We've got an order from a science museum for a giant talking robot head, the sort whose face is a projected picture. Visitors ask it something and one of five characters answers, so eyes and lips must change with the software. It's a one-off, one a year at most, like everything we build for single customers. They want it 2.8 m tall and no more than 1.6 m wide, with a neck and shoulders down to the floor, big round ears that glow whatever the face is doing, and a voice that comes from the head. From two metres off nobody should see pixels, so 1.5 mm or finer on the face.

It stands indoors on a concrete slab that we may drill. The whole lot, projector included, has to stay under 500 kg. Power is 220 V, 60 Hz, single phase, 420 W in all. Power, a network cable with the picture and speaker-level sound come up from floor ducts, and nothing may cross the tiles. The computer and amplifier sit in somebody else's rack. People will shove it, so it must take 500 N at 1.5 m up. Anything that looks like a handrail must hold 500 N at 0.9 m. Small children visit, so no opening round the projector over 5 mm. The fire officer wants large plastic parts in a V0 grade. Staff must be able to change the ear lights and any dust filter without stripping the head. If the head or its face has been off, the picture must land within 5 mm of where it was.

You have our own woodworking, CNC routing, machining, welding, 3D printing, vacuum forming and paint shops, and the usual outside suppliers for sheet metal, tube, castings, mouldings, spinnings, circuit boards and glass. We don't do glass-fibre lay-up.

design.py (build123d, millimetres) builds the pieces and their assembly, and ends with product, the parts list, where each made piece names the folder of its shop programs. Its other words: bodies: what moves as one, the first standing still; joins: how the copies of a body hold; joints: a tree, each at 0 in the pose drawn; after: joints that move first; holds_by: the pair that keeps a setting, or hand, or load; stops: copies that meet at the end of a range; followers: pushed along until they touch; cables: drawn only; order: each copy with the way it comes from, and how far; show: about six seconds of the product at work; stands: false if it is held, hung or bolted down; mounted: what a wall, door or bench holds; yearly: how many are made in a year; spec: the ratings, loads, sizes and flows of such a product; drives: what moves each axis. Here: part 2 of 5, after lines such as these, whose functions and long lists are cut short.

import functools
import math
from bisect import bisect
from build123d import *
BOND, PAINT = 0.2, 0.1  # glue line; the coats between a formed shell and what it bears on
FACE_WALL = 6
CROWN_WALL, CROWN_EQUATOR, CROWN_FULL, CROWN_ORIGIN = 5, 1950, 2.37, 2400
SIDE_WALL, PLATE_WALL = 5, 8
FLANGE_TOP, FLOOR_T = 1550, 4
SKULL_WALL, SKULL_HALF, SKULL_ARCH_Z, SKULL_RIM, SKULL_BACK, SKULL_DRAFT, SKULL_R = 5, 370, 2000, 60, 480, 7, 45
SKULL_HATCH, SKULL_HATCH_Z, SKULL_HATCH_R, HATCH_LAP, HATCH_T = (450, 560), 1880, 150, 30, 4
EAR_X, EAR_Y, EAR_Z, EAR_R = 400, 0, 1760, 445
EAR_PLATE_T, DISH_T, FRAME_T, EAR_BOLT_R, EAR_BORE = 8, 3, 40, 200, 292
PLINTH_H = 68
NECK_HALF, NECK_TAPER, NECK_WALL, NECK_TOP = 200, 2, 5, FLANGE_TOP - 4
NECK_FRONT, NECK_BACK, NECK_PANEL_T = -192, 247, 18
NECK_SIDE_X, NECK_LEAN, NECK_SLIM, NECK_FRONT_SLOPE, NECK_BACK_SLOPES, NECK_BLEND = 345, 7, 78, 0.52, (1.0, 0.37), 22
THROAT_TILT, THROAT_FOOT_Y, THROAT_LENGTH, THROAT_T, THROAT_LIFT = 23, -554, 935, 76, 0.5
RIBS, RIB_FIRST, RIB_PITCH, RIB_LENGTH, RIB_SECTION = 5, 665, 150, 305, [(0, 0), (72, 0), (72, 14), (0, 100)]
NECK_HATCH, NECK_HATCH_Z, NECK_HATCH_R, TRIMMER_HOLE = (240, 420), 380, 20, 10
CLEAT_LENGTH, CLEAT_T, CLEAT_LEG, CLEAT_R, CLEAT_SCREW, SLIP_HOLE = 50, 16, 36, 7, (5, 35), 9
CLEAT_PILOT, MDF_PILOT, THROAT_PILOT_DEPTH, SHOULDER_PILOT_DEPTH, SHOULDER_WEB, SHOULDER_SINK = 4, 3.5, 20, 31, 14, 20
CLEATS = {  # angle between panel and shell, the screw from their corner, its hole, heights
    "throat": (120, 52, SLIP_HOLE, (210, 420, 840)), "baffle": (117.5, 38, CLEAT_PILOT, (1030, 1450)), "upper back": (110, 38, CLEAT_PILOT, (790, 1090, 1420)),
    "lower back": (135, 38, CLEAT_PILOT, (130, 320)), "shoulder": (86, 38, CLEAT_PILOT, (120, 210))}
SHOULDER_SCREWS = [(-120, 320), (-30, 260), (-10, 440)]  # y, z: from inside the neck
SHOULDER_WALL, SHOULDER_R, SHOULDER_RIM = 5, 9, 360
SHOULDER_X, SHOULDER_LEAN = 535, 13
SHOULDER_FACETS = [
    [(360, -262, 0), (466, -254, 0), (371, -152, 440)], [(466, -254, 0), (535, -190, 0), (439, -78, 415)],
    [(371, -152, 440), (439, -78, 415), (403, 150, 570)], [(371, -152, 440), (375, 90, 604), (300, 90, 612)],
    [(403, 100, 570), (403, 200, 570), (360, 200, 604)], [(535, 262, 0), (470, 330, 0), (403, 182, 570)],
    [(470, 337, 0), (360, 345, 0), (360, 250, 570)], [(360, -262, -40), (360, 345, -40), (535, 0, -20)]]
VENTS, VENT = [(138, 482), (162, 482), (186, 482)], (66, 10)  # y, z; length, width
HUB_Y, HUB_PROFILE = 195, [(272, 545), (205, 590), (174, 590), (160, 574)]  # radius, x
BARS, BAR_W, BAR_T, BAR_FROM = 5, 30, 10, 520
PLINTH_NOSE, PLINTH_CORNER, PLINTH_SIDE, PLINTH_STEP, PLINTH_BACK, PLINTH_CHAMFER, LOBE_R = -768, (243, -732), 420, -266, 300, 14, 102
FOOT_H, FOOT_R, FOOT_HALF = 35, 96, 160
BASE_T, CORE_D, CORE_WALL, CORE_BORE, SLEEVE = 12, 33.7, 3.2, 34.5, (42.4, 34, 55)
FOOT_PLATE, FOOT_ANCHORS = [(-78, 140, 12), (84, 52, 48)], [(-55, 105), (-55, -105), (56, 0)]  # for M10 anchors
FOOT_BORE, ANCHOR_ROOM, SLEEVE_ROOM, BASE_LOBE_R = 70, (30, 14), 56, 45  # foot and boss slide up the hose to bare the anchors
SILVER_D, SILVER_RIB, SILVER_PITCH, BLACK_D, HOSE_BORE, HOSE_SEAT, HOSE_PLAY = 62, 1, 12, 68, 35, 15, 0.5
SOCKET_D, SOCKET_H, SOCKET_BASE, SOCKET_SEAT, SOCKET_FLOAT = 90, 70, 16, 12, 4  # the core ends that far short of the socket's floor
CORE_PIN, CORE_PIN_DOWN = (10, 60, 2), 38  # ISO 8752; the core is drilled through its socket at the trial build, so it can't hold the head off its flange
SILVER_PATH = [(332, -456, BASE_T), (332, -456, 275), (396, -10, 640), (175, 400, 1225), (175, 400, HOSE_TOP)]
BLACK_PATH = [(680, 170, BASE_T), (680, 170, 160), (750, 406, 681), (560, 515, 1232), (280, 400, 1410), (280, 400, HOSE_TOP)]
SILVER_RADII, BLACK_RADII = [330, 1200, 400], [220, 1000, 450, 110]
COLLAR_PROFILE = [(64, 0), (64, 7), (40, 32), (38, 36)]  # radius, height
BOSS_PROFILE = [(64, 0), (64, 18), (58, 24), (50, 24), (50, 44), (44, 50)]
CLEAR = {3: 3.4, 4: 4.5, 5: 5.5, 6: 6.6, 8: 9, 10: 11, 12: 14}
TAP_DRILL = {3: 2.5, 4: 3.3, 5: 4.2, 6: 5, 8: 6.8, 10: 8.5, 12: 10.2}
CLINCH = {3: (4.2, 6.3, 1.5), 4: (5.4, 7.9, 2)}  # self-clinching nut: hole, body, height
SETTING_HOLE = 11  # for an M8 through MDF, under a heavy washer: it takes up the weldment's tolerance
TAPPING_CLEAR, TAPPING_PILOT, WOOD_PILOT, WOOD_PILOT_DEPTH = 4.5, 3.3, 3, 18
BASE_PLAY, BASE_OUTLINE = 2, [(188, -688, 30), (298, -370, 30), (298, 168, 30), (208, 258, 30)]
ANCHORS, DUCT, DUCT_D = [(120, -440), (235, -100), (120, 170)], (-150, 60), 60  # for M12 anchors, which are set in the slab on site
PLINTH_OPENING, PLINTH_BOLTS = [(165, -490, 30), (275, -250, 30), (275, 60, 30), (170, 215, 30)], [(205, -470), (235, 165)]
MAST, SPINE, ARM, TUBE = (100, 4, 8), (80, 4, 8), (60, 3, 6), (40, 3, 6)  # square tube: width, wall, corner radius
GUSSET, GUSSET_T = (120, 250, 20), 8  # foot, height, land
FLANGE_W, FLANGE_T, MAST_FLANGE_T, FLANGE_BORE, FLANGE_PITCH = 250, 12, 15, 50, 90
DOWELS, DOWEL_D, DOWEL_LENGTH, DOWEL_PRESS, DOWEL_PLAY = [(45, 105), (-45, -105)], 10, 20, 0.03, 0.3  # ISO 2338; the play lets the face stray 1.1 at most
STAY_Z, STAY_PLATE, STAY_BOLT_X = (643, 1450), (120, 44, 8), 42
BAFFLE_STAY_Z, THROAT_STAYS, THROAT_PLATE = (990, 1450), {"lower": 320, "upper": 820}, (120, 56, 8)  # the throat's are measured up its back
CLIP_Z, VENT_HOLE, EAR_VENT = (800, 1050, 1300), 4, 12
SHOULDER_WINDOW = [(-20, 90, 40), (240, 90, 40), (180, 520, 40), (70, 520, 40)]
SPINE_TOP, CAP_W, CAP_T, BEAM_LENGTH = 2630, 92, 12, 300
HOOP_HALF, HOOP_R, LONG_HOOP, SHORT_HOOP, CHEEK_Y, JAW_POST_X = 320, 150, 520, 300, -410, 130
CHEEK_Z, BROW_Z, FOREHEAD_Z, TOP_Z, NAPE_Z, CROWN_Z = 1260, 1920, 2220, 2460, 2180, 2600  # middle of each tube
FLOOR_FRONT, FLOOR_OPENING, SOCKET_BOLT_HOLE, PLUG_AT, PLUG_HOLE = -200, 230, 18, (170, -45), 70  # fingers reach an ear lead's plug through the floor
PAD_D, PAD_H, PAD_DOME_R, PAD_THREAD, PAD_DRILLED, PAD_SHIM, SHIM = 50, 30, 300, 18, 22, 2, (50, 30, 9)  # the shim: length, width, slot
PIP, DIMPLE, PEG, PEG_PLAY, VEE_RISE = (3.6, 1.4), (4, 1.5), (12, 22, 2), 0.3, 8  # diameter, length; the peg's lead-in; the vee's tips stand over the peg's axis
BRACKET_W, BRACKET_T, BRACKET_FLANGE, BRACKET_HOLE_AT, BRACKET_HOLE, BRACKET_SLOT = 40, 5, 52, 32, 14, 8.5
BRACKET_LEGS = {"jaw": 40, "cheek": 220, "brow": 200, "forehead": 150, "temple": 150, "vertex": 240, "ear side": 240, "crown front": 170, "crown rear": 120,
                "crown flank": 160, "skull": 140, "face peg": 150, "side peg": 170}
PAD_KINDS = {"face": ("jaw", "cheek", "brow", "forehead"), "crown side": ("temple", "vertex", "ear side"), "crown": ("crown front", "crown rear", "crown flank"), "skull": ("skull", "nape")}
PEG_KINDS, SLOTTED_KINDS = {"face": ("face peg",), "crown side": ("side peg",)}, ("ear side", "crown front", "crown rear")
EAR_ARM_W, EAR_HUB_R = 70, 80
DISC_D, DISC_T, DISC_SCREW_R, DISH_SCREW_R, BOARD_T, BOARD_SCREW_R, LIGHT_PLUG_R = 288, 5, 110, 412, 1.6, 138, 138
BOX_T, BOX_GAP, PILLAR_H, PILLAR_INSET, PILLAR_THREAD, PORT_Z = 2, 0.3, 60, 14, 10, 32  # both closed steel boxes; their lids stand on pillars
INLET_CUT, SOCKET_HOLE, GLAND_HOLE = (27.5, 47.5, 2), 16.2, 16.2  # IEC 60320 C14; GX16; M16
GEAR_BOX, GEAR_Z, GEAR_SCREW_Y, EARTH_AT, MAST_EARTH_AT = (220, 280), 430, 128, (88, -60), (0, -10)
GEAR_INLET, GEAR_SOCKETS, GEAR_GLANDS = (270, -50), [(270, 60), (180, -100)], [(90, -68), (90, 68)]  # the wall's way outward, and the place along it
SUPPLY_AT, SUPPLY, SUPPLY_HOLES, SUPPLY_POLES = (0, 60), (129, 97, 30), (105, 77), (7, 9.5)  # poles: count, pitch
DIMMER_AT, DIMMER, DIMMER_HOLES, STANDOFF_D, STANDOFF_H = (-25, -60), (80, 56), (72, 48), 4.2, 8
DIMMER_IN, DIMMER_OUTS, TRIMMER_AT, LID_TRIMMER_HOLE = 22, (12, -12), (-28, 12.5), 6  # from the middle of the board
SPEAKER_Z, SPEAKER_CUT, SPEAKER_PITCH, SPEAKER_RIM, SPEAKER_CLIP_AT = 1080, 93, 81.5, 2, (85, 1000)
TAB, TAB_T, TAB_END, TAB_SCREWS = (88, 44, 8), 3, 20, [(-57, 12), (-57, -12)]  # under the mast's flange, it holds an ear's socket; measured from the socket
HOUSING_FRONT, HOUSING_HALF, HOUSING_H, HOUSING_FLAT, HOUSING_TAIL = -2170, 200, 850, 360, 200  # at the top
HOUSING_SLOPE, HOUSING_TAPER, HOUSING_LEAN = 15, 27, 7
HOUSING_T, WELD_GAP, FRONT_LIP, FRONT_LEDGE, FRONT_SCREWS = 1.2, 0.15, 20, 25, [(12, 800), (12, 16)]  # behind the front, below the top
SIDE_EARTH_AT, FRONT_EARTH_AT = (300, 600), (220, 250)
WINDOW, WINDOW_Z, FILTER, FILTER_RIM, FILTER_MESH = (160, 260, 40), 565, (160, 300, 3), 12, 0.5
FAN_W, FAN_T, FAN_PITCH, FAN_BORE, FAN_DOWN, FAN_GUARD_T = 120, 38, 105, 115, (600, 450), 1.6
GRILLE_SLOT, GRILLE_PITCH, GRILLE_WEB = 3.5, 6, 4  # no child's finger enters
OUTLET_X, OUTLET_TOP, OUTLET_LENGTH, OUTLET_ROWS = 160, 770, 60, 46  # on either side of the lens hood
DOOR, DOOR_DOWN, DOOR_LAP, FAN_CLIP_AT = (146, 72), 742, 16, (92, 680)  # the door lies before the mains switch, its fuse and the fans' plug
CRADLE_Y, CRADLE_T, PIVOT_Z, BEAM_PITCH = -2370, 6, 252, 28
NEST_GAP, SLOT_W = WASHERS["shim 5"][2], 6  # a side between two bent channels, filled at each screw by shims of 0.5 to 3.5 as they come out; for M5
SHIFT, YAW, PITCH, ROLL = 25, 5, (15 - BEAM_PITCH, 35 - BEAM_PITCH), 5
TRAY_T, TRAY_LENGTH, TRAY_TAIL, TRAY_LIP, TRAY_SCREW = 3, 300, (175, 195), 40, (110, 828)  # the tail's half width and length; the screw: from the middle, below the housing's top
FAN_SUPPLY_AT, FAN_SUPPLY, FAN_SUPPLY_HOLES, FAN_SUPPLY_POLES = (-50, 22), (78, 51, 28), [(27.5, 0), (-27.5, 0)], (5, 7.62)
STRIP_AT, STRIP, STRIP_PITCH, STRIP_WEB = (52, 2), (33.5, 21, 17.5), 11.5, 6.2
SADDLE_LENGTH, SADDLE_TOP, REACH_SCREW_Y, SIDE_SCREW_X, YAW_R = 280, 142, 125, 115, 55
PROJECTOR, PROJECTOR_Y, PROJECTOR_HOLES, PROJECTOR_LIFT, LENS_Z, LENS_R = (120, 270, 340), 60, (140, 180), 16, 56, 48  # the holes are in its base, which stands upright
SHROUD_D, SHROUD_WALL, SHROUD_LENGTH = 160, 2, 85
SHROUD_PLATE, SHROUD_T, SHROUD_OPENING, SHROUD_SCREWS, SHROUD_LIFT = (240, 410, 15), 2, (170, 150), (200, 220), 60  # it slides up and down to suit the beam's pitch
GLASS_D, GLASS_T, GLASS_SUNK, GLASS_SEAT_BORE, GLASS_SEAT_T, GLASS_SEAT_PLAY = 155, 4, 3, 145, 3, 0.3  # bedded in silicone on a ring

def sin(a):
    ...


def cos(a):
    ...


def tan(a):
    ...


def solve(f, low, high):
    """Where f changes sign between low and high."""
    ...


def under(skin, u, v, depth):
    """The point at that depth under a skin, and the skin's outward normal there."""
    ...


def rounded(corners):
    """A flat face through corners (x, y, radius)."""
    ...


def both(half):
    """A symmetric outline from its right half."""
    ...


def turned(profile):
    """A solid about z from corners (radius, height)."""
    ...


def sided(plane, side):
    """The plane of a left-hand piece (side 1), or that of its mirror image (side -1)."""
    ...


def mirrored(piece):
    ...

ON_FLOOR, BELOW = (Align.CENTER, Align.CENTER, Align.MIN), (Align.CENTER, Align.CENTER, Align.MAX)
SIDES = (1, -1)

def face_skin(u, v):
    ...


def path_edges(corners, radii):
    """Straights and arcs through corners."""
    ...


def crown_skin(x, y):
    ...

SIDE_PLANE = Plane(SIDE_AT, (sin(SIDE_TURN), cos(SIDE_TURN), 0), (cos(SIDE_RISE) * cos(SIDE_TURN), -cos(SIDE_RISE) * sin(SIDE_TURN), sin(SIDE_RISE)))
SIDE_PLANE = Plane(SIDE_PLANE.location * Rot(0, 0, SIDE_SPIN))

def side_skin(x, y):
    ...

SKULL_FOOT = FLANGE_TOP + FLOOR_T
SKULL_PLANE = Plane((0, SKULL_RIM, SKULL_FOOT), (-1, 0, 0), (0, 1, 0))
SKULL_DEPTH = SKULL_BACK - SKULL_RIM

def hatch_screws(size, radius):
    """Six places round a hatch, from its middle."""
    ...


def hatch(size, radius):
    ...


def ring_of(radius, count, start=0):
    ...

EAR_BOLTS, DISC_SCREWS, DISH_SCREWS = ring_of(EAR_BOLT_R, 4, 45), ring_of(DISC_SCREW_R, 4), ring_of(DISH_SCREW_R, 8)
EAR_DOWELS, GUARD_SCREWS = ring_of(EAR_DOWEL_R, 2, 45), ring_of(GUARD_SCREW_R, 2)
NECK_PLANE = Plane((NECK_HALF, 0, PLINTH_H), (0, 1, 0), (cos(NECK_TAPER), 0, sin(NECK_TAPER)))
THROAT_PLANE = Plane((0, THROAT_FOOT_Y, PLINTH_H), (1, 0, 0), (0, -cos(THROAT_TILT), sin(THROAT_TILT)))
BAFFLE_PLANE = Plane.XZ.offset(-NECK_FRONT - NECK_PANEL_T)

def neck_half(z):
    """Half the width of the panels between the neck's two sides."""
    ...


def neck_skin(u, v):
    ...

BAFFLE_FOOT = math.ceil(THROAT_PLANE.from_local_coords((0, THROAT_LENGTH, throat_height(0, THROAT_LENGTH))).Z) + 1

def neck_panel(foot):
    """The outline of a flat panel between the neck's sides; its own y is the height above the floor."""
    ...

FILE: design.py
def make_baffle():  # behind the mouth
    with BuildPart() as part:
        extrude(neck_panel(BAFFLE_FOOT), NECK_PANEL_T)
        with BuildSketch(), Locations((0, SPEAKER_Z)):
            Circle(SPEAKER_CUT / 2)
            with GridLocations(SPEAKER_PITCH, SPEAKER_PITCH, 2, 2):
                Circle(WOOD_PILOT / 2)
        extrude(amount=NECK_PANEL_T, mode=Mode.SUBTRACT)
        for d, places in ((WOOD_PILOT, [SPEAKER_CLIP_AT]), (SETTING_HOLE, BAFFLE_BOLTS), (SLIP_HOLE, cleat_holes(Plane.XZ, "baffle"))):
            with Locations(*places):
                Cylinder(d / 2, NECK_PANEL_T, align=ON_FLOOR, mode=Mode.SUBTRACT)
    return part.part


NECK_BOLTS, BAFFLE_BOLTS = (both([(STAY_BOLT_X, z) for z in heights]) for heights in (STAY_Z, BAFFLE_STAY_Z))
TRIMMER = (DIMMER_AT[0] + TRIMMER_AT[0], DIMMER_AT[1] + TRIMMER_AT[1])


def make_neck_back():
    with BuildPart() as part:
        extrude(neck_panel(PLINTH_H), NECK_PANEL_T)
        with BuildSketch(), Locations((0, NECK_HATCH_Z)):
            RectangleRounded(*NECK_HATCH, NECK_HATCH_R)
            with Locations(*hatch_screws(NECK_HATCH, NECK_HATCH_R)):
                Circle(WOOD_PILOT / 2)
        extrude(amount=NECK_PANEL_T, mode=Mode.SUBTRACT)
        for d, places in ((SETTING_HOLE, NECK_BOLTS), (SLIP_HOLE, cleat_holes(Plane.XZ, "upper back", "lower back"))):
            with Locations(*places):
                Cylinder(d / 2, NECK_PANEL_T, align=ON_FLOOR, mode=Mode.SUBTRACT)
    return part.part


def make_neck_hatch():
    with BuildPart() as part:
        add(hatch(NECK_HATCH, NECK_HATCH_R))
        with Locations((TRIMMER[0], GEAR_Z + TRIMMER[1] - NECK_HATCH_Z)):  # for an insulated trimming tool
            Cylinder(TRIMMER_HOLE / 2, HATCH_T, align=ON_FLOOR, mode=Mode.SUBTRACT)
    return part.part


def make_neck_rib():
    with BuildPart() as part:
        with BuildSketch(Plane.YZ):
            Polygon(*RIB_SECTION, align=None)
        extrude(amount=RIB_LENGTH / 2, both=True)
    return part.part


# ---- Shoulders and hubs. Their own z points outward, a shoulder's from its rim and a hub's from the figure's middle, their own y up.

SHOULDER_PLANE = Plane((SHOULDER_RIM, 0, 0), (0, 1, 0), (1, 0, 0))
HUB_PLANE = Plane((0, HUB_Y, 0), (0, 1, 0), (1, 0, 0))


def shoulder_front(z):
    """x of the shoulder's outer face."""
    return SHOULDER_X - z * tan(SHOULDER_LEAN)


@functools.cache
def shoulder_body(depth):
    """The shoulder at that depth under its skin; it runs on past its rim and below the floor."""
    outer = [(SHOULDER_X, 0, 0), (SHOULDER_X, 100, 0), (shoulder_front(100), 0, 100)]
    with BuildPart() as part:
        with Locations((0, 300, -30)):
            Box(1000, 1000, 300, align=ON_FLOOR)
        for facet in [outer, *SHOULDER_FACETS]:
            a, b, c = [SHOULDER_PLANE.to_local_coords(Vector(p)) for p in facet]
            split(bisect_by=Plane(a, z_dir=(b - a).cross(c - a)).offset(-SHOULDER_R), keep=Keep.BOTTOM)
        offset(amount=SHOULDER_R - depth, kind=Kind.ARC)
    return part.part


@functools.cache
def make_left_shoulder():
    with BuildPart() as part:
        add(shoulder_body(0))
        add(shoulder_body(SHOULDER_WALL), mode=Mode.SUBTRACT)
        split(bisect_by=Plane.XY)
        split(bisect_by=Plane.ZX)
        with BuildSketch(), Locations(*VENTS):
            SlotOverall(*VENT, rotation=90)
        extrude(amount=200, mode=Mode.SUBTRACT)
    return part.part


def make_right_shoulder():
    return mirrored(make_left_shoulder())


def shoulder_back_depth(z):
    """Between the shoulder's rim and the neck's side."""
    return SHOULDER_RIM - BOND - PAINT - NECK_SIDE_X + (z - PLINTH_H) * tan(NECK_LEAN)


SHOULDER_BACK_PLANE = SHOULDER_PLANE.offset(-BOND)


def shoulder_seats():
    """Where the left shoulder's screws pass from the neck's side into its back; z points into the neck."""
    return [Plane(SHOULDER_BACK_PLANE.from_local_coords((y, z, -shoulder_back_depth(z))), (0, 1, 0), (-cos(NECK_LEAN), 0, -sin(NECK_LEAN))) for y, z in SHOULDER_SCREWS]


def shoulder_back_outline():
    with BuildPart() as part:
        add(shoulder_body(0))
        split(bisect_by=Plane.XY)
        split(bisect_by=Plane.ZX)
    return Face(part.faces().sort_by(Axis.Z)[0].outer_wire())


@functools.cache
def make_left_shoulder_back():
    with BuildPart() as part:
        extrude(shoulder_back_outline(), 100, dir=(0, 0, -1))
        split(bisect_by=Plane((0, 0, -shoulder_back_depth(0)), z_dir=(0, sin(NECK_LEAN), cos(NECK_LEAN))))
        extrude(rounded(SHOULDER_WINDOW), -100, mode=Mode.SUBTRACT)
        with Locations(*[SHOULDER_BACK_PLANE.location.inverse() * plane.location for plane in shoulder_seats()]):
            Cylinder(MDF_PILOT / 2, 2 * SHOULDER_PILOT_DEPTH, mode=Mode.SUBTRACT)
        with Locations(*cleat_holes(SHOULDER_BACK_PLANE, "shoulder", sides=(1,))):
            Cylinder(SLIP_HOLE / 2, SHOULDER_WEB, align=BELOW, mode=Mode.SUBTRACT)
            with Locations((0, 0, -SHOULDER_WEB)):
                Cylinder(SHOULDER_SINK / 2, 100, align=BELOW, mode=Mode.SUBTRACT)
    return part.part


def make_right_shoulder_back():
    return mirrored(make_left_shoulder_back())


HUB_R, HUB_BACK = HUB_PROFILE[0][0], math.floor(shoulder_front(HUB_PROFILE[0][0]))


def make_hub():
    with BuildPart() as part:
        add(turned([(0, HUB_BACK), (HUB_R, HUB_BACK), *HUB_PROFILE, (0, HUB_PROFILE[-1][1])]))
        split(bisect_by=Plane.ZX)
        split(bisect_by=Plane((0, 0, SHOULDER_X + BOND), z_dir=(0, sin(SHOULDER_LEAN), cos(SHOULDER_LEAN))))
    return part.part


def make_hub_bar():
    (r0, x0), (r1, x1) = HUB_PROFILE[:2]
    slope = math.degrees(math.atan2(r0 - r1, x1 - x0))
    with BuildPart() as part:
        with BuildSketch(Plane.XZ):
            Polygon((r0, BAR_FROM), (r0 + BAR_T, BAR_FROM), (r0 + BAR_T, x0 + BAR_T * tan(slope / 2)), (r1 + BAR_T * cos(slope), x1 + BAR_T * sin(slope)),
                    (r1, x1 + BAR_T * sin(slope)), (r1, x1), (r0, x0), align=None)
        extrude(amount=BAR_W / 2, both=True)
    return part.part


# ---- Cleats. Their own z points from the panel into the hollow, their own y away from the shell.

def cleat_section(kind):
    angle, screw, _, _ = CLEATS[kind]
    end, tip = screw + CLEAT_T, (CLEAT_LEG * cos(angle), CLEAT_LEG * sin(angle))
    corners = [(0, 0), (end, 0), (end, CLEAT_T), (CLEAT_T / tan(angle / 2), CLEAT_T), (tip[0] + CLEAT_T * sin(angle), tip[1] - CLEAT_T * cos(angle)), tip]
    return Plane.YZ * rounded([(*corner, radius) for corner, radius in zip(corners, (0, 0, 0, CLEAT_R, 0, 0))])


def cleat(kind):
    _, screw, hole, _ = CLEATS[kind]
    with BuildPart() as part:
        extrude(cleat_section(kind), CLEAT_LENGTH / 2, both=True)
        with Locations((0, screw)):
            Cylinder(hole / 2, CLEAT_T, align=ON_FLOOR, mode=Mode.SUBTRACT)
    return part.part


def make_throat_cleat():
    return cleat("throat")


def make_baffle_cleat():
    return cleat("baffle")


def make_upper_back_cleat():
    return cleat("upper back")


def make_lower_back_cleat():
    return cleat("lower back")


def make_shoulder_cleat():
    return cleat("shoulder")


def in_corner(angle, panel, spot):
    """The plane of a cleat that lies on a panel, a glue line off the shell whose inner face and outward normal are spot(0 to 1)."""
    rise = CLEAT_LEG * sin(angle) / 2
    at, normal = spot(solve(lambda t: panel.to_local_coords(spot(t)[0]).Z - rise, 0, 1))
    up = panel.z_dir
    away, askew = (up * normal.dot(up) - normal).normalized(), normal.get_angle(up) - angle
    gap = 0.75 * BOND + CLEAT_LEG / 2 * abs(sin(askew))
    return Plane(at - up * rise + away * (gap / sin(angle) - rise / tan(angle)), away.cross(up), up)


@functools.cache
def cleat_planes(kind):
    """On the left side."""
    angle, _, _, heights = CLEATS[kind]
    if kind == "shoulder":
        walls = [Plane(a, z_dir=(b - a).cross(c - a)).offset(-SHOULDER_WALL) for k in (0, 6) for a, b, c in [map(Vector, SHOULDER_FACETS[k])]]
        level = lambda wall, z: lambda t: (wall.intersect(Axis((SHOULDER_RIM + 100 * t, 0, z), (0, 1, 0))), wall.z_dir)
        return [in_corner(angle, SHOULDER_BACK_PLANE, level(wall, z)) for wall in walls for z in heights]
    panel = {"throat": -THROAT_PLANE, "baffle": -BAFFLE_PLANE}.get(kind, Plane.XZ.offset(NECK_PANEL_T - NECK_BACK))
    rows = [solve(lambda v: NECK_PLANE.from_local_coords(neck_skin(0, v)).Z - z, 0, 1) for z in heights]
    return [in_corner(angle, panel, on_shell(neck_skin, NECK_WALL, (-1, v), (1, v), NECK_PLANE)) for v in rows]


def cleat_places(kind, sides=SIDES):
    return [sided(plane, side).location for side in sides for plane in cleat_planes(kind)]


def cleat_seats(*kinds, sides=SIDES):
    """Where the screws pass between cleat and panel."""
    return [place * Pos(0, CLEATS[kind][1]) for kind in kinds for place in cleat_places(kind, sides)]


def cleat_holes(panel, *kinds, sides=SIDES):
    """The same in a panel's own x and y, to a tenth."""
    return [(round(at.X, 1), round(at.Y, 1)) for place in cleat_seats(*kinds, sides=sides) for at in [panel.to_local_coords(place.position)]]


# ---- Plinth, hose feet and hoses

def plinth_outline():
    x, y, _ = SILVER_PATH[0]
    half = [(PLINTH_CORNER[0], PLINTH_CORNER[1]), (x - 30, y - 60), (PLINTH_SIDE, y + 10), (PLINTH_SIDE, PLINTH_STEP), (NECK_SIDE_X, PLINTH_STEP),
            (NECK_SIDE_X, PLINTH_BACK - 110), (NECK_SIDE_X - 110, PLINTH_BACK)]
    with BuildSketch() as sketch:
        with BuildLine():
            Polyline(*both(half))
            ThreePointArc((-half[0][0], half[0][1]), (0, PLINTH_NOSE), half[0])
        make_face()
        with Locations((x, y), (-x, y)):
            Circle(LOBE_R)
        fillet(sketch.vertices(), PLINTH_CHAMFER + 3)
    return sketch.sketch


def plinth_pocket():
    return Face(rounded(both(BASE_OUTLINE)).outer_wire().offset_2d(BASE_PLAY))


def base_lobes(play=0):
    """They carry the silver hoses' sleeves"""
    x, y, _ = SILVER_PATH[0]
    return Pos(0, y) * slot(2 * (x + BASE_LOBE_R + play), 2 * (BASE_LOBE_R + play))


def make_plinth():
    with BuildPart() as part:
        extrude(plinth_outline(), PLINTH_H)
        chamfer(part.edges().group_by(Axis.Z)[-1], PLINTH_CHAMFER)
        for pocket in (plinth_pocket(), base_lobes(BASE_PLAY)):
            extrude(pocket, BASE_T, dir=(0, 0, 1), mode=Mode.SUBTRACT)
        extrude(rounded(both(PLINTH_OPENING)), PLINTH_H, mode=Mode.SUBTRACT)
        with Locations(*both([SILVER_PATH[0][:2]])):
            Cylinder(SLEEVE_ROOM / 2, PLINTH_H, align=ON_FLOOR, mode=Mode.SUBTRACT)
        with Locations(*both(PLINTH_BOLTS)):
            Cylinder(SETTING_HOLE / 2, PLINTH_H, align=ON_FLOOR, mode=Mode.SUBTRACT)
    return part.part


def foot_plate_outline():
    return rounded(FOOT_PLATE + [(x, -y, radius) for x, y, radius in FOOT_PLATE[::-1]])


def foot_pocket():
    return Face(foot_plate_outline().outer_wire().offset_2d(BASE_PLAY / 2))


def foot_plate_blank():
    return BASE_T, pierced(foot_plate_outline(), (CLEAR[10], FOOT_ANCHORS))


def make_foot_plate():
    return folded(*foot_plate_blank())


def make_core_sleeve():
    d, bore, length = SLEEVE
    with BuildPart() as part:
        Cylinder(d / 2, length, align=ON_FLOOR)
        Cylinder(bore / 2, length, align=ON_FLOOR, mode=Mode.SUBTRACT)
    return part.part


def make_hose_foot():
    """A cover on the foot plate. Its own origin lies under the hose, its own -x toward the hub."""
    back = HUB_PROFILE[1][1] - BLACK_PATH[0][0]
    with BuildPart() as part:
        with BuildSketch():
            add(rounded([(back, -FOOT_HALF, 0), (FOOT_R, -0.62 * FOOT_R, 60), (FOOT_R, 0.62 * FOOT_R, 60), (back, FOOT_HALF, 0)]))
        extrude(amount=FOOT_H)
        Cylinder(FOOT_BORE / 2, FOOT_H, align=ON_FLOOR, mode=Mode.SUBTRACT)
        extrude(foot_pocket(), BASE_T, dir=(0, 0, 1), mode=Mode.SUBTRACT)
        with Locations(*FOOT_ANCHORS):
            Cylinder(ANCHOR_ROOM[0] / 2, BASE_T + ANCHOR_ROOM[1], align=ON_FLOOR, mode=Mode.SUBTRACT)
    return part.part


def hose_end_profile(outside, hose, depth=HOSE_SEAT):
    """A ring round a core, with a seat for the hose in its top."""
    top, seat, bore = outside[-1][1], (hose + HOSE_PLAY) / 2, CORE_BORE / 2
    return [(bore, 0), *outside, (seat + 1, top), (seat, top - 1), (seat, top - depth), (bore + 1, top - depth), (bore, top - depth - 1)]


def make_hose_collar():
    with BuildPart() as part:
        add(turned(hose_end_profile(COLLAR_PROFILE, SILVER_D)))
    return part.part


BOSS_BORE = [(FOOT_BORE / 2 + 1, BOSS_PROFILE[-1][1]), (FOOT_BORE / 2, BOSS_PROFILE[-1][1] - 1), (FOOT_BORE / 2, 0)]


def make_hose_boss():
    with BuildPart() as part:
        add(turned(BOSS_PROFILE + BOSS_BORE))
    return part.part


def pipe(corners, radii, outside, bore):
    path = Wire(path_edges(corners, radii))
    with BuildPart() as part:
        with BuildSketch(Plane(corners[0])):
            Circle(outside / 2)
            Circle(bore / 2, mode=Mode.SUBTRACT)
        sweep(path=path)
    return part.part


def hose_path(core, foot):
    """A hose runs from that height to its seat in the socket."""
    return [(*core[0][:2], foot), *core[1:-1], (*core[-1][:2], FLANGE_TOP - SOCKET_H + SOCKET_SEAT)]


@functools.cache
def make_left_black_hose():
    return pipe(hose_path(BLACK_PATH, BASE_T + SLEEVE[2]), BLACK_RADII, BLACK_D, HOSE_BORE)


def make_right_black_hose():
    return mirrored(make_left_black_hose())


@functools.cache
def make_left_silver_hose():
    corners = hose_path(SILVER_PATH, PLINTH_H + COLLAR_PROFILE[-1][1] - HOSE_SEAT)
    path = Wire(path_edges(corners, SILVER_RADII))
    steps = 2 * round(path.length / SILVER_PITCH)
    places = [(path @ (k / steps), path % (k / steps)) for k in range(steps + 1)]
    rings = [Wire.make_circle(SILVER_D / 2 - SILVER_RIB * (k % 2), Plane(at, way.cross(Vector(1, 0, 0)), way)) for k, (at, way) in enumerate(places)]
    with BuildPart() as part:
        add(Solid.make_loft(rings, ruled=True))
        with BuildSketch(Plane(corners[0])):
            Circle(HOSE_BORE / 2)
        sweep(path=path, mode=Mode.SUBTRACT)
    return part.part


def make_right_silver_hose():
    return mirrored(make_left_silver_hose())


# ---- Plate, tube and folded sheet

def grid(pitch, at=(0, 0)):
    return [(at[0] + x * pitch[0] / 2, at[1] + y * pitch[1] / 2) for x in SIDES for y in SIDES]


def pierced(outline, *openings):
    """A flat face less its openings: each a diameter or a shape, and its places."""
    with BuildSketch() as sketch:
        add(outline)
        for shape, places in openings:
            with Locations(*places):
                add(shape, mode=Mode.SUBTRACT) if isinstance(shape, Face) else Circle(shape / 2, mode=Mode.SUBTRACT)
    return sketch.face()


def rectangle(width, height, radius=0, at=(0, 0)):
    return rounded([(at[0] + x * width / 2, at[1] + y * height / 2, radius) for x, y in ((1, -1), (1, 1), (-1, 1), (-1, -1))])


def lip(width, length, radius):
    return rounded(both([(width / 2, 0, 0), (width / 2, length, radius)]))


def disc(d):
    return Face(Wire.make_circle(d / 2))


def slot(length, width, angle=0):
    with BuildSketch() as sketch:
        SlotOverall(length, width, rotation=angle)
    return sketch.face()


def arc_slot(radius, first, last):
    """For an M5 screw that meets its ends at those angles."""
    play = math.degrees((SLOT_W - 5) / 2 / radius)
    with BuildSketch() as sketch:
        SlotArc(Edge.make_circle(radius, start_angle=first + play, end_angle=last - play), SLOT_W)
    return sketch.face()


def folded(thickness, base, folds=()):
    """Sheet from its flat base and its folds: (middle of the edge, way outward, angle, width, flange). The inside radius is one thickness."""
    with BuildPart() as part:
        extrude(base, thickness, dir=(0, 0, 1))
        for at, way, angle, width, flange in folds:
            axis = Axis((0, 0, 2 * thickness if angle > 0 else -thickness), (math.copysign(1, angle), 0, 0))
            with Locations(Location(at, way - 90)):
                add(Solid.revolve(Plane.XZ * rectangle(width, thickness, at=(0, thickness / 2)), abs(angle), axis))
                add(Solid.extrude(flange, (0, 0, thickness)).rotate(axis, abs(angle)))
    return part.part


def channel(thickness, base, half, angle, width, flange):
    """A sheet with a flange on either side, half outside; flange(side) gives each."""
    return thickness, base, [((side * (half - 2 * thickness), 0), 90 - 90 * side, angle, width, flange(side)) for side in SIDES]


def tube_section(size):
    width, wall, radius = size
    return pierced(rectangle(width, width, radius), (rectangle(width - 2 * wall, width - 2 * wall, radius - wall), [(0, 0)]))


def tube(size, length, holes=(), bevel=0):
    """Square tube along z; its holes are (height, angle round the tube, diameter), each through one wall. Its far end may be cut at a bevel."""
    with BuildPart() as part:
        extrude(tube_section(size), length + size[0] * tan(bevel))
        if bevel:
            split(bisect_by=Plane((0, 0, length), z_dir=(0, -sin(bevel), cos(bevel))), keep=Keep.BOTTOM)
        for z, angle, d in holes:
            with Locations(Plane((0, 0, z), z_dir=(cos(angle), sin(angle), 0))):
                Cylinder(d / 2, size[0], align=ON_FLOOR, mode=Mode.SUBTRACT)
    return part.part


# ---- Base and mast

MAST_HALF, SPINE_HALF, TUBE_HALF = MAST[0] / 2, SPINE[0] / 2, TUBE[0] / 2
MAST_TOP = FLANGE_TOP - FLANGE_T - MAST_FLANGE_T
FLANGE_BOLTS = [(x * FLANGE_PITCH, y * FLANGE_PITCH) for x in (-1, 0, 1) for y in (-1, 0, 1) if x or y]
STAY_END = NECK_BACK - NECK_PANEL_T - STAY_PLATE[2]
BAFFLE_STAY_END = NECK_FRONT + NECK_PANEL_T + STAY_PLATE[2]
THROAT_PLATES = {name: THROAT_PLANE.location * Pos(0, up, -THROAT_PLATE[2]) for name, up in THROAT_STAYS.items()}
TUBES = {  # section, length, holes, bevel
    "mast": (MAST, MAST_TOP - BASE_T, [*((GEAR_Z + y - BASE_T, 90, 4) for y in (-GEAR_SCREW_Y, GEAR_SCREW_Y, MAST_EARTH_AT[1])),
                                       *((z - BASE_T, angle, 4) for z in CLIP_Z for angle in (0, 180))]),
    "neck stay": (TUBE, STAY_END - MAST_HALF, [(80, 0, VENT_HOLE)]),
    "baffle stay": (TUBE, -BAFFLE_STAY_END - MAST_HALF, [(60, 0, VENT_HOLE)]),
    **{f"{name} throat stay": (TUBE, -place.position.Y - MAST_HALF, [(80, 0, VENT_HOLE)], THROAT_TILT) for name, place in THROAT_PLATES.items()},
    "spine": (SPINE, SPINE_TOP - FLANGE_TOP, []),
    "cross bar": (TUBE, 2 * (HOOP_HALF + TUBE_HALF), []),
    "hanger": (TUBE, BROW_Z - CHEEK_Z - TUBE[0], [(80, 0, VENT_HOLE)]),
    "beam": (TUBE, BEAM_LENGTH, []),
    "ear arm": (ARM, EAR_X - SPINE_HALF, [])}


def base_plate_blank():
    return BASE_T, pierced(rounded(both(BASE_OUTLINE)) + base_lobes(), (CLEAR[12], both(ANCHORS)), (DUCT_D, [DUCT]), (8, both(PLINTH_BOLTS)))


def make_base_plate():
    return folded(*base_plate_blank())


def make_mast():
    return tube(*TUBES["mast"])


def gusset_blank():
    foot, height, land = GUSSET
    return GUSSET_T, rounded([(x, y, 0) for x, y in ((land, 0), (foot, 0), (foot, land), (land, height), (0, height), (0, land))])


def make_gusset():
    return folded(*gusset_blank())


def flange_blank(thickness, bolt, dowel, *more):
    return thickness, pierced(rectangle(FLANGE_W, FLANGE_W, 15), (FLANGE_BORE, [(0, 0)]), (bolt, FLANGE_BOLTS), (dowel, DOWELS), *more)


def mast_flange_blank():
    return flange_blank(MAST_FLANGE_T, 12, DOWEL_D - DOWEL_PRESS, (4, both([(PLUG_AT[0] + x, PLUG_AT[1] + y) for x, y in TAB_SCREWS])))


def make_mast_flange():
    return folded(*mast_flange_blank())


def make_neck_stay():
    return tube(*TUBES["neck stay"])


def stay_plate_blank():
    return STAY_PLATE[2], pierced(rectangle(*STAY_PLATE[:2], 8), (8, both([(STAY_BOLT_X, 0)])))


def make_stay_plate():
    return folded(*stay_plate_blank())


def make_baffle_stay():
    return tube(*TUBES["baffle stay"])


def make_lower_throat_stay():
    return tube(*TUBES["lower throat stay"])


def make_upper_throat_stay():
    return tube(*TUBES["upper throat stay"])


def throat_plate_blank():
    return THROAT_PLATE[2], pierced(rectangle(*THROAT_PLATE[:2], 8), (SETTING_HOLE, both([(STAY_BOLT_X, 0)])))


def make_throat_plate():
    return folded(*throat_plate_blank())


def socket_tab_blank():
    return TAB_T, pierced(rectangle(*TAB, at=(TAB_END - TAB[0] / 2, 0)), (SOCKET_HOLE, [(0, 0)]), (CLEAR[4], TAB_SCREWS))


def make_socket_tab():
    return folded(*socket_tab_blank())


# ---- Head frame

SOCKETS = both([SILVER_PATH[-1][:2], BLACK_PATH[-1][:2]])
HOOP_Y, HOOP_LEVELS, JAW_Z = -SPINE_HALF - TUBE[0], (BROW_Z, FOREHEAD_Z, TOP_Z), CHEEK_Z - TUBE_HALF - BEAM_LENGTH  # y of the legs' ends; the posts' feet
CROSS_BARS = [*((HOOP_Y + TUBE_HALF, z) for z in HOOP_LEVELS), (CHEEK_Y, CHEEK_Z)]


def head_flange_blank():
    return flange_blank(FLANGE_T, CLEAR[12], DOWEL_D + DOWEL_PLAY)


def make_head_flange():
    return folded(*head_flange_blank())


def skull_floor_blank():
    outline = [(neck_half(NECK_TOP) + NECK_SLIM, FLOOR_FRONT, 30), (SKULL_HALF, SKULL_RIM, 30), (SKULL_HALF - SKULL_DEPTH * tan(SKULL_DRAFT), SKULL_BACK, SKULL_R)]
    return FLOOR_T, pierced(rounded(both(outline)), (rectangle(FLOOR_OPENING, FLOOR_OPENING, 15), [(0, 0)]), (SOCKET_BOLT_HOLE, SOCKETS), (PLUG_HOLE, both([PLUG_AT])))


def make_skull_floor():
    return folded(*skull_floor_blank())


def make_spine():
    return tube(*TUBES["spine"])


def spine_cap_blank():
    return CAP_T, pierced(rectangle(CAP_W, CAP_W, 10), (12, [(0, 0)]))


def make_spine_cap():
    return folded(*spine_cap_blank())


def make_cross_bar():
    return tube(*TUBES["cross bar"])


def make_hanger():
    return tube(*TUBES["hanger"])


def make_beam():
    return tube(*TUBES["beam"])


def make_ear_arm():
    return tube(*TUBES["ear arm"])


def hoop_corners(depth):
    return both([(HOOP_HALF, 0, 0), (HOOP_HALF, -depth, 0)])


HOOP_VENT = (HOOP_HALF, -50, 0)

def hoop(depth):
    with BuildPart() as part:
        sweep(Plane.XZ * Pos(HOOP_HALF, 0) * tube_section(TUBE), Wire(path_edges(hoop_corners(depth), [HOOP_R] * 2)))
        with Locations(HOOP_VENT):
            Cylinder(VENT_HOLE / 2, TUBE[0], align=ON_FLOOR, mode=Mode.SUBTRACT)
    return part.part


def make_long_hoop():
    return hoop(LONG_HOOP)


def make_short_hoop():
    return hoop(SHORT_HOOP)


def ear_plate_blank():
    with BuildSketch() as sketch:
        Circle(EAR_HUB_R)
        for angle in (45, -45):
            SlotCenterToCenter(2 * EAR_BOLT_R, EAR_ARM_W, rotation=angle)
    return EAR_PLATE_T, pierced(sketch.face(), (EAR_VENT, [(0, 0)]), (CLEAR[8], EAR_BOLTS), (DOWEL_D - DOWEL_PRESS, EAR_DOWELS))


def make_ear_plate():
    return folded(*ear_plate_blank())


def mount(spot, level, top):
    """Where a bracket that is bent up (1) or down (-1) from that level meets a shell along spot(0 to 1): its bend, its plane, and that of its flange's outer face."""
    def bracket(t):
        at, normal = spot(t)
        back, out, up = at - normal * (BOND / 2 + PAD_H + PAD_SHIM), Vector(normal.X, normal.Y).normalized(), Vector(0, 0, top)
        angle, radius = 90 + top * math.degrees(math.asin(normal.Z)), 2 * BRACKET_T
        origin = back - out * (radius * sin(angle) + BRACKET_HOLE_AT * cos(angle)) - up * (radius * (1 - cos(angle)) + BRACKET_HOLE_AT * sin(angle))
        return angle, Plane(origin, out.cross(up), up), Plane(back, out.cross(up), normal)
    return bracket(solve(lambda t: bracket(t)[1].origin.Z - level, 0, 1))


def on_shell(skin, wall, first, last, place=Plane.XY):
    """Seats for a pad inside a shell, between two (u, v)."""
    def spot(t):
        at, normal = under(skin, *(a + t * (b - a) for a, b in zip(first, last)), wall)
        return place.from_local_coords(at), place.from_local_coords(normal) - place.origin
    return spot


@functools.cache
def mounts():
    """Each kind of bracket, on the left side or on the centre line."""
    crown = Plane.XY.offset(CROWN_ORIGIN)
    wall = lambda at, normal: lambda t: (Vector(*at, 3000 * t), Vector(normal))
    skull_x = SKULL_HALF - SKULL_WALL / cos(SKULL_DRAFT) - SKULL_DEPTH / 2 * tan(SKULL_DRAFT)
    return {
        "jaw": mount(on_shell(face_skin, FACE_WALL, (0.55, 0.1), (0.55, 0.25)), JAW_Z, -1),
        "cheek": mount(on_shell(face_skin, FACE_WALL, (0.5, 0.3), (0.5, 0.45)), CHEEK_Z + TUBE_HALF, 1),
        "brow": mount(on_shell(face_skin, FACE_WALL, (0.52, 0.6), (0.52, 0.75)), BROW_Z + TUBE_HALF, 1),
        "forehead": mount(on_shell(face_skin, FACE_WALL, (0.5, 0.7), (0.5, 0.82)), FOREHEAD_Z - TUBE_HALF, -1),
        "temple": mount(on_shell(side_skin, SIDE_WALL, (-150, -120), (-150, 150), SIDE_PLANE), TOP_Z + TUBE_HALF + BRACKET_T, -1),
        "vertex": mount(on_shell(side_skin, SIDE_WALL, (170, -50), (170, 200), SIDE_PLANE), TOP_Z - TUBE_HALF, -1),
        "ear side": mount(on_shell(side_skin, SIDE_WALL, (120, -200), (120, 50), SIDE_PLANE), FOREHEAD_Z + TUBE_HALF, 1),
        "crown front": mount(on_shell(crown_skin, CROWN_WALL, (0, -680), (0, -200), crown), CROWN_Z - TUBE_HALF, -1),
        "crown rear": mount(on_shell(crown_skin, CROWN_WALL, (0, 170), (0, 540), crown), CROWN_Z - TUBE_HALF, -1),
        "crown flank": mount(on_shell(crown_skin, CROWN_WALL, (200, 0), (600, 0), crown), CROWN_Z - TUBE_HALF, -1),
        "skull": mount(wall((skull_x, SKULL_RIM + SKULL_DEPTH / 2), (cos(SKULL_DRAFT), sin(SKULL_DRAFT), 0)), SKULL_FOOT, 1),
        "nape": mount(wall((0, SKULL_BACK - SKULL_WALL), (0, 1, 0)), NAPE_Z + TUBE_HALF, 1),
        "face peg": mount(on_shell(face_skin, FACE_WALL, (0.72, 0.7), (0.72, 0.86)), FOREHEAD_Z + TUBE_HALF, 1),
        "side peg": mount(on_shell(side_skin, SIDE_WALL, (0, -120), (0, 150), SIDE_PLANE), TOP_Z + TUBE_HALF + BRACKET_T, -1)}


def mount_places(which, *kinds, sides=SIDES):
    """The places of the brackets (1) or the shims (2) of those kinds."""
    planes = [mounts()[kind][which] for kind in kinds]
    return [sided(plane, side).location for plane in planes for side in (sides if plane.origin.X > 1 else (1,))]


def dimples(shell):
    """In a shell's own coordinates, on its inner face; z points into the wall."""
    own = {"face": Plane.XY, "crown": Plane.XY.offset(CROWN_ORIGIN), "crown side": SIDE_PLANE, "skull": SKULL_PLANE}[shell].location.inverse()
    places = mount_places(2, *PAD_KINDS[shell], *PEG_KINDS.get(shell, ()), sides=(1,) if shell == "crown side" else SIDES)
    return [own * place * Pos(0, 0, PAD_SHIM + PAD_H + BOND / 2) for place in places]


def dimple():
    d, depth = DIMPLE
    return turned([(0, -1), (d / 2, -1), (d / 2, depth), (0, depth + 0.3 * d)])


def bracket_flange(kind):
    if kind == "face peg":
        root, top = BRACKET_HOLE_AT - PEG[0] / 2 / sin(45), BRACKET_HOLE_AT + VEE_RISE
        return rounded(both([(BRACKET_W / 2, 0, 0), (BRACKET_W / 2, top, 1), (top - root, top, 1), (0, root, 3)]))
    hole = PEG[0] + PEG_PLAY if kind == "side peg" else slot(BRACKET_HOLE, BRACKET_SLOT, 90) if kind in SLOTTED_KINDS else BRACKET_HOLE
    return pierced(lip(BRACKET_W, BRACKET_FLANGE, 8), (hole, [(0, BRACKET_HOLE_AT)]))


def bracket_blank(kind):
    leg = BRACKET_LEGS[kind]
    return BRACKET_T, rectangle(BRACKET_W, leg, at=(0, -leg / 2)), [((0, 0), 90, mounts()[kind][0], BRACKET_W, bracket_flange(kind))]


def make_jaw_bracket():
    return folded(*bracket_blank("jaw"))


def make_cheek_bracket():
    return folded(*bracket_blank("cheek"))


def make_brow_bracket():
    return folded(*bracket_blank("brow"))


def make_forehead_bracket():
    return folded(*bracket_blank("forehead"))


def make_temple_bracket():
    return folded(*bracket_blank("temple"))


def make_vertex_bracket():
    return folded(*bracket_blank("vertex"))


def make_ear_side_bracket():
    return folded(*bracket_blank("ear side"))


def make_crown_front_bracket():
    return folded(*bracket_blank("crown front"))


def make_crown_rear_bracket():
    return folded(*bracket_blank("crown rear"))


def make_crown_flank_bracket():
    return folded(*bracket_blank("crown flank"))


def make_skull_bracket():
    return folded(*bracket_blank("skull"))


def make_face_peg_bracket():
    return folded(*bracket_blank("face peg"))


def make_side_peg_bracket():
    return folded(*bracket_blank("side peg"))


PIP_ROOT, PAD_RIM = ((r, PAD_H - PAD_DOME_R + math.sqrt(PAD_DOME_R ** 2 - r * r)) for r in (PIP[0] / 2, PAD_D / 2))
PEG_PROFILE = [(PEG[0] / 2 - PEG[2], -PEG[1]), (PEG[0] / 2, PEG[2] - PEG[1]), (PEG[0] / 2, 0)]


def domed(*back):
    """A pad with that profile on its back. Its domed face beds on any of the shells."""
    with BuildPart() as part:
        with BuildSketch(Plane.XZ):
            with BuildLine():
                Polyline(PIP_ROOT, (PIP[0] / 2, PAD_H + PIP[1]), (0, PAD_H + PIP[1]), *back, (PAD_D / 2, 0), PAD_RIM)
                RadiusArc(PIP_ROOT, PAD_RIM, PAD_DOME_R)
            make_face()
        revolve(axis=Axis.Z)
    return part.part


def make_pad():
    with BuildPart() as part:
        add(domed((0, 0)))
        Cylinder(TAP_DRILL[8] / 2, PAD_DRILLED, align=ON_FLOOR, mode=Mode.SUBTRACT)
        Cylinder(8 / 2, PAD_THREAD, align=ON_FLOOR, mode=Mode.SUBTRACT)
    return part.part


def make_peg_pad():
    return domed((0, -PEG[1]), *PEG_PROFILE)


def core(corners, radii):
    with BuildPart() as part:
        add(pipe(corners, radii, CORE_D, CORE_D - 2 * CORE_WALL))
        with Locations((*corners[-1][:2], FLANGE_TOP - CORE_PIN_DOWN)):
            Cylinder(CORE_PIN[0] / 2, 2 * CORE_D, rotation=(90, 0, 0), mode=Mode.SUBTRACT)
    return part.part


def make_left_black_core():
    return core(BLACK_PATH, BLACK_RADII)


def make_right_black_core():
    return mirrored(make_left_black_core())


def make_left_silver_core():
    return core(SILVER_PATH, SILVER_RADII)


def make_right_silver_core():
    return mirrored(make_left_silver_core())


def socket_profile(hose):
    """Its own z points down from the skull floor."""
    rim = hose_end_profile([(SOCKET_D / 2, 0), (SOCKET_D / 2, SOCKET_H - 6), (SOCKET_D / 2 - 6, SOCKET_H)], hose, SOCKET_SEAT)
    return [(10 / 2, 0), *rim[1:], (rim[0][0], SOCKET_BASE), (10 / 2, SOCKET_BASE)]


def hose_socket(hose):
    with BuildPart() as part:
        add(turned(socket_profile(hose)))
        with Locations((0, 0, CORE_PIN_DOWN)):
            Cylinder(CORE_PIN[0] / 2, 2 * SOCKET_D, rotation=(90, 0, 0), mode=Mode.SUBTRACT)
    return part.part


def make_black_socket():
    return hose_socket(BLACK_D)


def make_silver_socket():
    return hose_socket(SILVER_D)


# ---- Ear lights and their supply

GEAR_PLANE = Plane((0, MAST_HALF, GEAR_Z), (-1, 0, 0), (0, 1, 0))
BOARD_SCREWS = ring_of(BOARD_SCREW_R, 4, 45)
GEAR_SCREWS, LID_Z = [(0, s * GEAR_SCREW_Y) for s in SIDES], BOX_T + PILLAR_H


def light_disc_blank():
    return DISC_T, pierced(disc(DISC_D), (4, DISC_SCREWS), (3, BOARD_SCREWS))


def make_light_disc():
    return folded(*light_disc_blank())


def make_light_board():
    return folded(BOARD_T, pierced(disc(DISC_D), (3.2, BOARD_SCREWS)))


def make_dimmer_board():
    return folded(BOARD_T, pierced(rectangle(*DIMMER), (3.2, grid(DIMMER_HOLES))))


def pillars(size):
    return grid([side - 2 * PILLAR_INSET for side in size])


def port(size, way, offset):
    """The place of an opening on the outer face of a box's wall; z points outward."""
    return Rot(0, 0, way - 90) * Location((offset, size[way % 180 > 0] / 2, PORT_Z), (-90, 0, 0))


def box_blank(size, floor, inlet, sockets, glands):
    """A floor with its openings, and four walls that end just under the lid; those along x lap the other two."""
    bend = 2 * BOX_T
    ports = [(rectangle(INLET_CUT[1], INLET_CUT[0], INLET_CUT[2]), inlet), *((SOCKET_HOLE, socket) for socket in sockets), *((GLAND_HOLE, gland) for gland in glands)]
    folds = []
    for way in (0, 90, 180, 270):
        length, depth = size if way % 180 else size[::-1]
        wall = lip(length if way % 180 else length - 2 * (BOX_T + BOX_GAP), LID_Z - BOX_GAP - bend, 0)
        wall = pierced(wall, *((shape, [(offset, PORT_Z - bend)]) for shape, (at, offset) in ports if at == way))
        folds.append((((depth / 2 - bend) * round(cos(way)), (depth / 2 - bend) * round(sin(way))), way, 90, length - 2 * bend, wall))
    return BOX_T, pierced(rectangle(size[0] - 2 * bend, size[1] - 2 * bend), (CLEAR[4], pillars(size)), *floor), folds


def lid_blank(size, *openings):
    return BOX_T, pierced(rectangle(*size, 2), (CLEAR[4], pillars(size)), *openings)


def gear_plate_blank():
    floor = (CLEAR[4], [*GEAR_SCREWS, MAST_EARTH_AT]), (CLEAR[3], grid(SUPPLY_HOLES, SUPPLY_AT)), (STANDOFF_D, grid(DIMMER_HOLES, DIMMER_AT)), (4, [EARTH_AT])
    return box_blank(GEAR_BOX, floor, GEAR_INLET, GEAR_SOCKETS, GEAR_GLANDS)


def make_gear_plate():
    return folded(*gear_plate_blank())


def gear_lid_blank():
    return lid_blank(GEAR_BOX, (LID_TRIMMER_HOLE, [TRIMMER]))


def make_gear_lid():
    return folded(*gear_lid_blank())


# ---- Projector housing. Each plane is a wall's outer face, with its z inward.

KNEE = Vector(HOUSING_HALF, HOUSING_FRONT - HOUSING_FLAT, HOUSING_H)  # where top, slope, flank and tail meet
FLANK = Plane(KNEE, (0, -1, 0), (-cos(HOUSING_LEAN), 0, -sin(HOUSING_LEAN)))
TAIL = Plane(FLANK.location * Rot(0, -HOUSING_TAPER, 0))
ROOF = Plane((0, KNEE.Y, HOUSING_H), (-1, 0, 0), (0, sin(HOUSING_SLOPE), -cos(HOUSING_SLOPE)))
BACK_WALL = Plane((0, KNEE.Y - HOUSING_TAIL, HOUSING_H - HOUSING_TAIL * tan(HOUSING_SLOPE)), (-1, 0, 0), (0, cos(HOUSING_LEAN), -sin(HOUSING_LEAN)))
FRONT_WALL = Plane((0, HOUSING_FRONT, 0), (1, 0, 0), (0, -1, 0))
BACK_BEND, BODY_FLAT = 90 - HOUSING_LEAN - HOUSING_SLOPE, HOUSING_FLAT - 2 * HOUSING_T
TRAY_SCREWS = [(HOUSING_FRONT - CRADLE_Y + s * TRAY_SCREW[0], TRAY_SCREW[1]) for s in SIDES]
DOOR_SCREWS = both([((DOOR[0] + DOOR_LAP) / 2, 0)])


def setback(angle):
    """From the sharp outer corner of a bend in the housing to where the bend starts."""
    return 2 * HOUSING_T * tan(angle / 2)


def on_flank(side, places):
    """A flank's own x and y, from the distances behind the front and below the top."""
    return [(side * (behind - HOUSING_FLAT), -below) for behind, below in places]


def tail_half(wall, down):
    """Half the width of the roof or the back wall, that far down its inner face."""
    return (wall.from_local_coords((0, -down, HOUSING_T)) - KNEE).dot(TAIL.z_dir) / -TAIL.z_dir.X


HOOD_PLANE = Plane(ROOF.from_local_coords((0, -setback(HOUSING_SLOPE), HOUSING_T)), (1, 0, 0), -ROOF.z_dir)


def housing_hood_blank():
    first, second = setback(HOUSING_SLOPE), setback(BACK_BEND)
    slope, height = HOUSING_TAIL / cos(HOUSING_SLOPE) - first - second, (BACK_WALL.origin.Z - HOUSING_T * sin(HOUSING_LEAN)) / cos(HOUSING_LEAN)
    half, fans = tail_half(BACK_WALL, second), [down - second for down in FAN_DOWN]
    rows = [(k * GRILLE_PITCH, round(math.sqrt((FAN_BORE / 2) ** 2 - (k * GRILLE_PITCH) ** 2)) - GRILLE_WEB) for k in range(-8, 9)]
    grille = [(slot(length, GRILLE_SLOT), both([((length + GRILLE_WEB) / 2, at + y) for at in fans])) for y, length in rows]
    back = pierced(rounded(both([(half, 0, 0), (tail_half(BACK_WALL, height), height - second, 0)])), (CLEAR[4], [p for at in fans for p in grid((FAN_PITCH, FAN_PITCH), (0, at))]), *grille,
                   (rectangle(*DOOR, 8), [(0, DOOR_DOWN - second)]), (CLINCH[4][0], [(x, DOOR_DOWN - second) for x, _ in DOOR_SCREWS]), (4, [(FAN_CLIP_AT[0], FAN_CLIP_AT[1] - second)]))
    return HOUSING_T, rounded(both([(half, -slope, 0), (HOUSING_HALF, 0, 0)])), [
        ((0, 0), 90, -HOUSING_SLOPE, 2 * HOUSING_HALF, lip(2 * HOUSING_HALF, BODY_FLAT - first, 0)), ((0, -slope), 270, -BACK_BEND, 2 * half, back)]


def make_housing_hood():
    return folded(*housing_hood_blank())


def housing_door_blank():
    return HOUSING_T, pierced(rectangle(DOOR[0] + 2 * DOOR_LAP, DOOR[1] + DOOR_LAP, 8), (CLEAR[4], DOOR_SCREWS))


def make_housing_door():
    return folded(*housing_door_blank())


def tail_outline():
    """The corners of a side's tail, in its own plane: on the floor, and a weld gap off the back wall and the roof."""
    def limit(wall, gap):
        normal = wall.z_dir
        return normal.dot(TAIL.x_dir), normal.dot(TAIL.y_dir), normal.dot(wall.origin - KNEE) + gap - min(0, HOUSING_T * normal.dot(TAIL.z_dir))
    lines = [(1, 0, setback(HOUSING_TAPER)), limit(Plane.XY, 0), limit(BACK_WALL, HOUSING_T + WELD_GAP), limit(ROOF, HOUSING_T + WELD_GAP)]
    return [((c * e - b * f) / (a * e - b * d), (a * f - c * d) / (a * e - b * d)) for (a, b, c), (d, e, f) in zip(lines, lines[1:] + lines[:1])]


def housing_side_blank(side):
    corners = tail_outline()
    (start, low), top = corners[0], corners[-1][1]
    middle = (low + top) / 2
    tail = rounded([(side * (middle - y), x - start, radius) for (x, y), radius in zip(corners, (0, 0, 3, 0))])
    base = pierced(rectangle(BODY_FLAT - start, top - low, at=(-side * (BODY_FLAT + start) / 2, middle)), (CLINCH[4][0], on_flank(side, FRONT_SCREWS)),
                   (CLEAR[4], on_flank(side, TRAY_SCREWS)), *[(4, on_flank(side, [SIDE_EARTH_AT]))] * (side > 0))
    return HOUSING_T, base, [((-side * start, middle), 90 - 90 * side, HOUSING_TAPER, top - low, tail)]


def make_left_housing_side():
    return folded(*housing_side_blank(1))


def make_right_housing_side():
    return folded(*housing_side_blank(-1))


def housing_front_blank():
    """Its flanges lap over the sides, and the hood rests on its ledge."""
    half = lambda z: HOUSING_HALF + (HOUSING_H - z) * tan(HOUSING_LEAN) - HOUSING_T / cos(HOUSING_LEAN)
    middle, length = (half(HOUSING_H / 2), HOUSING_H / 2), HOUSING_H / cos(HOUSING_LEAN)
    level = FLANK.to_local_coords(Vector(middle[0], 0, middle[1])).Y
    ledge, ledge_half = HOUSING_H - 3 * HOUSING_T, HOUSING_HALF - 5 * HOUSING_T
    outline = rounded(both([*((half(z), z, 0) for z in (0, HOUSING_H)), (ledge_half + HOUSING_T, HOUSING_H, 0), (ledge_half + HOUSING_T, ledge, 0)]))
    outlet = slot(OUTLET_LENGTH, GRILLE_SLOT), both([(OUTLET_X, OUTLET_TOP - k * GRILLE_PITCH) for k in range(OUTLET_ROWS)])
    base = pierced(outline, (rectangle(*WINDOW), [(0, WINDOW_Z)]), (CLINCH[4][0], grid(SHROUD_SCREWS, (0, WINDOW_Z))), outlet, (4, [FRONT_EARTH_AT]))
    flange = lambda side: pierced(lip(length, FRONT_LIP, 3), (CLEAR[4], [(side * (level + below), behind - 2 * HOUSING_T) for behind, below in FRONT_SCREWS]))
    sides = [((side * middle[0], middle[1]), 90 - side * (90 - HOUSING_LEAN), 90, length, flange(side)) for side in SIDES]
    return HOUSING_T, base, [*sides, ((0, ledge), 90, 90, 2 * ledge_half, lip(2 * ledge_half, FRONT_LEDGE, 3))]


def make_housing_front():
    return folded(*housing_front_blank())


def shroud_plate_blank():
    """It covers the window wherever it is set"""
    return SHROUD_T, pierced(rectangle(*SHROUD_PLATE), (slot(*SHROUD_OPENING, 90), [(0, 0)]), (slot(2 * SHROUD_LIFT + 4, CLEAR[4], 90), grid(SHROUD_SCREWS)))


def make_shroud_plate():
    return folded(*shroud_plate_blank())


def make_shroud():
    """The lens hood. Its own z is the beam, and its root is cut to lie on the plate."""
    with BuildPart() as part:
        with BuildSketch(Plane.XY.offset(SHROUD_LENGTH)):
            Circle(SHROUD_D / 2)
            Circle(SHROUD_D / 2 - SHROUD_WALL, mode=Mode.SUBTRACT)
        extrude(amount=-2 * SHROUD_LENGTH)
        split(bisect_by=Plane((0, 0, 0), z_dir=(0, -sin(BEAM_PITCH), cos(BEAM_PITCH))))
    return part.part


def glass_seat_blank():
    return GLASS_SEAT_T, pierced(disc(SHROUD_D - 2 * SHROUD_WALL - GLASS_SEAT_PLAY), (GLASS_SEAT_BORE, [(0, 0)]))


def make_glass_seat():
    return folded(*glass_seat_blank())


# ---- Projector cradle. Each plate slides or turns on the one before, guided and clamped by M5 screws in slots.

CRADLE_BEND, SHIFT_SLOT = 2 * CRADLE_T, 2 * SHIFT + 5
PIVOT = Location((0, CRADLE_Y, PIVOT_Z), (BEAM_PITCH, 0, 0))
YOKE_Z = SADDLE_TOP + 2 * CRADLE_T
TAIL_END = -TRAY_LENGTH / 2 - TRAY_TAIL[1]
STRIP_SCREWS = [(STRIP_AT[0] + s * STRIP_PITCH / 2, STRIP_AT[1]) for s in SIDES]
FAN_SUPPLY_SCREWS = [(FAN_SUPPLY_AT[0] + x, FAN_SUPPLY_AT[1] + y) for x, y in FAN_SUPPLY_HOLES]
PROJECTOR_SCREWS = grid(PROJECTOR_HOLES, (PROJECTOR_Y, PROJECTOR[2] / 2))  # along the beam, and up from its lower side
YAW_SCREWS, REACH_SCREWS, SIDE_SCREWS = [(0, y * YAW_R) for y in (-1, 0, 1)], [(0, s * REACH_SCREW_Y) for s in SIDES], both([(SIDE_SCREW_X, 0)])
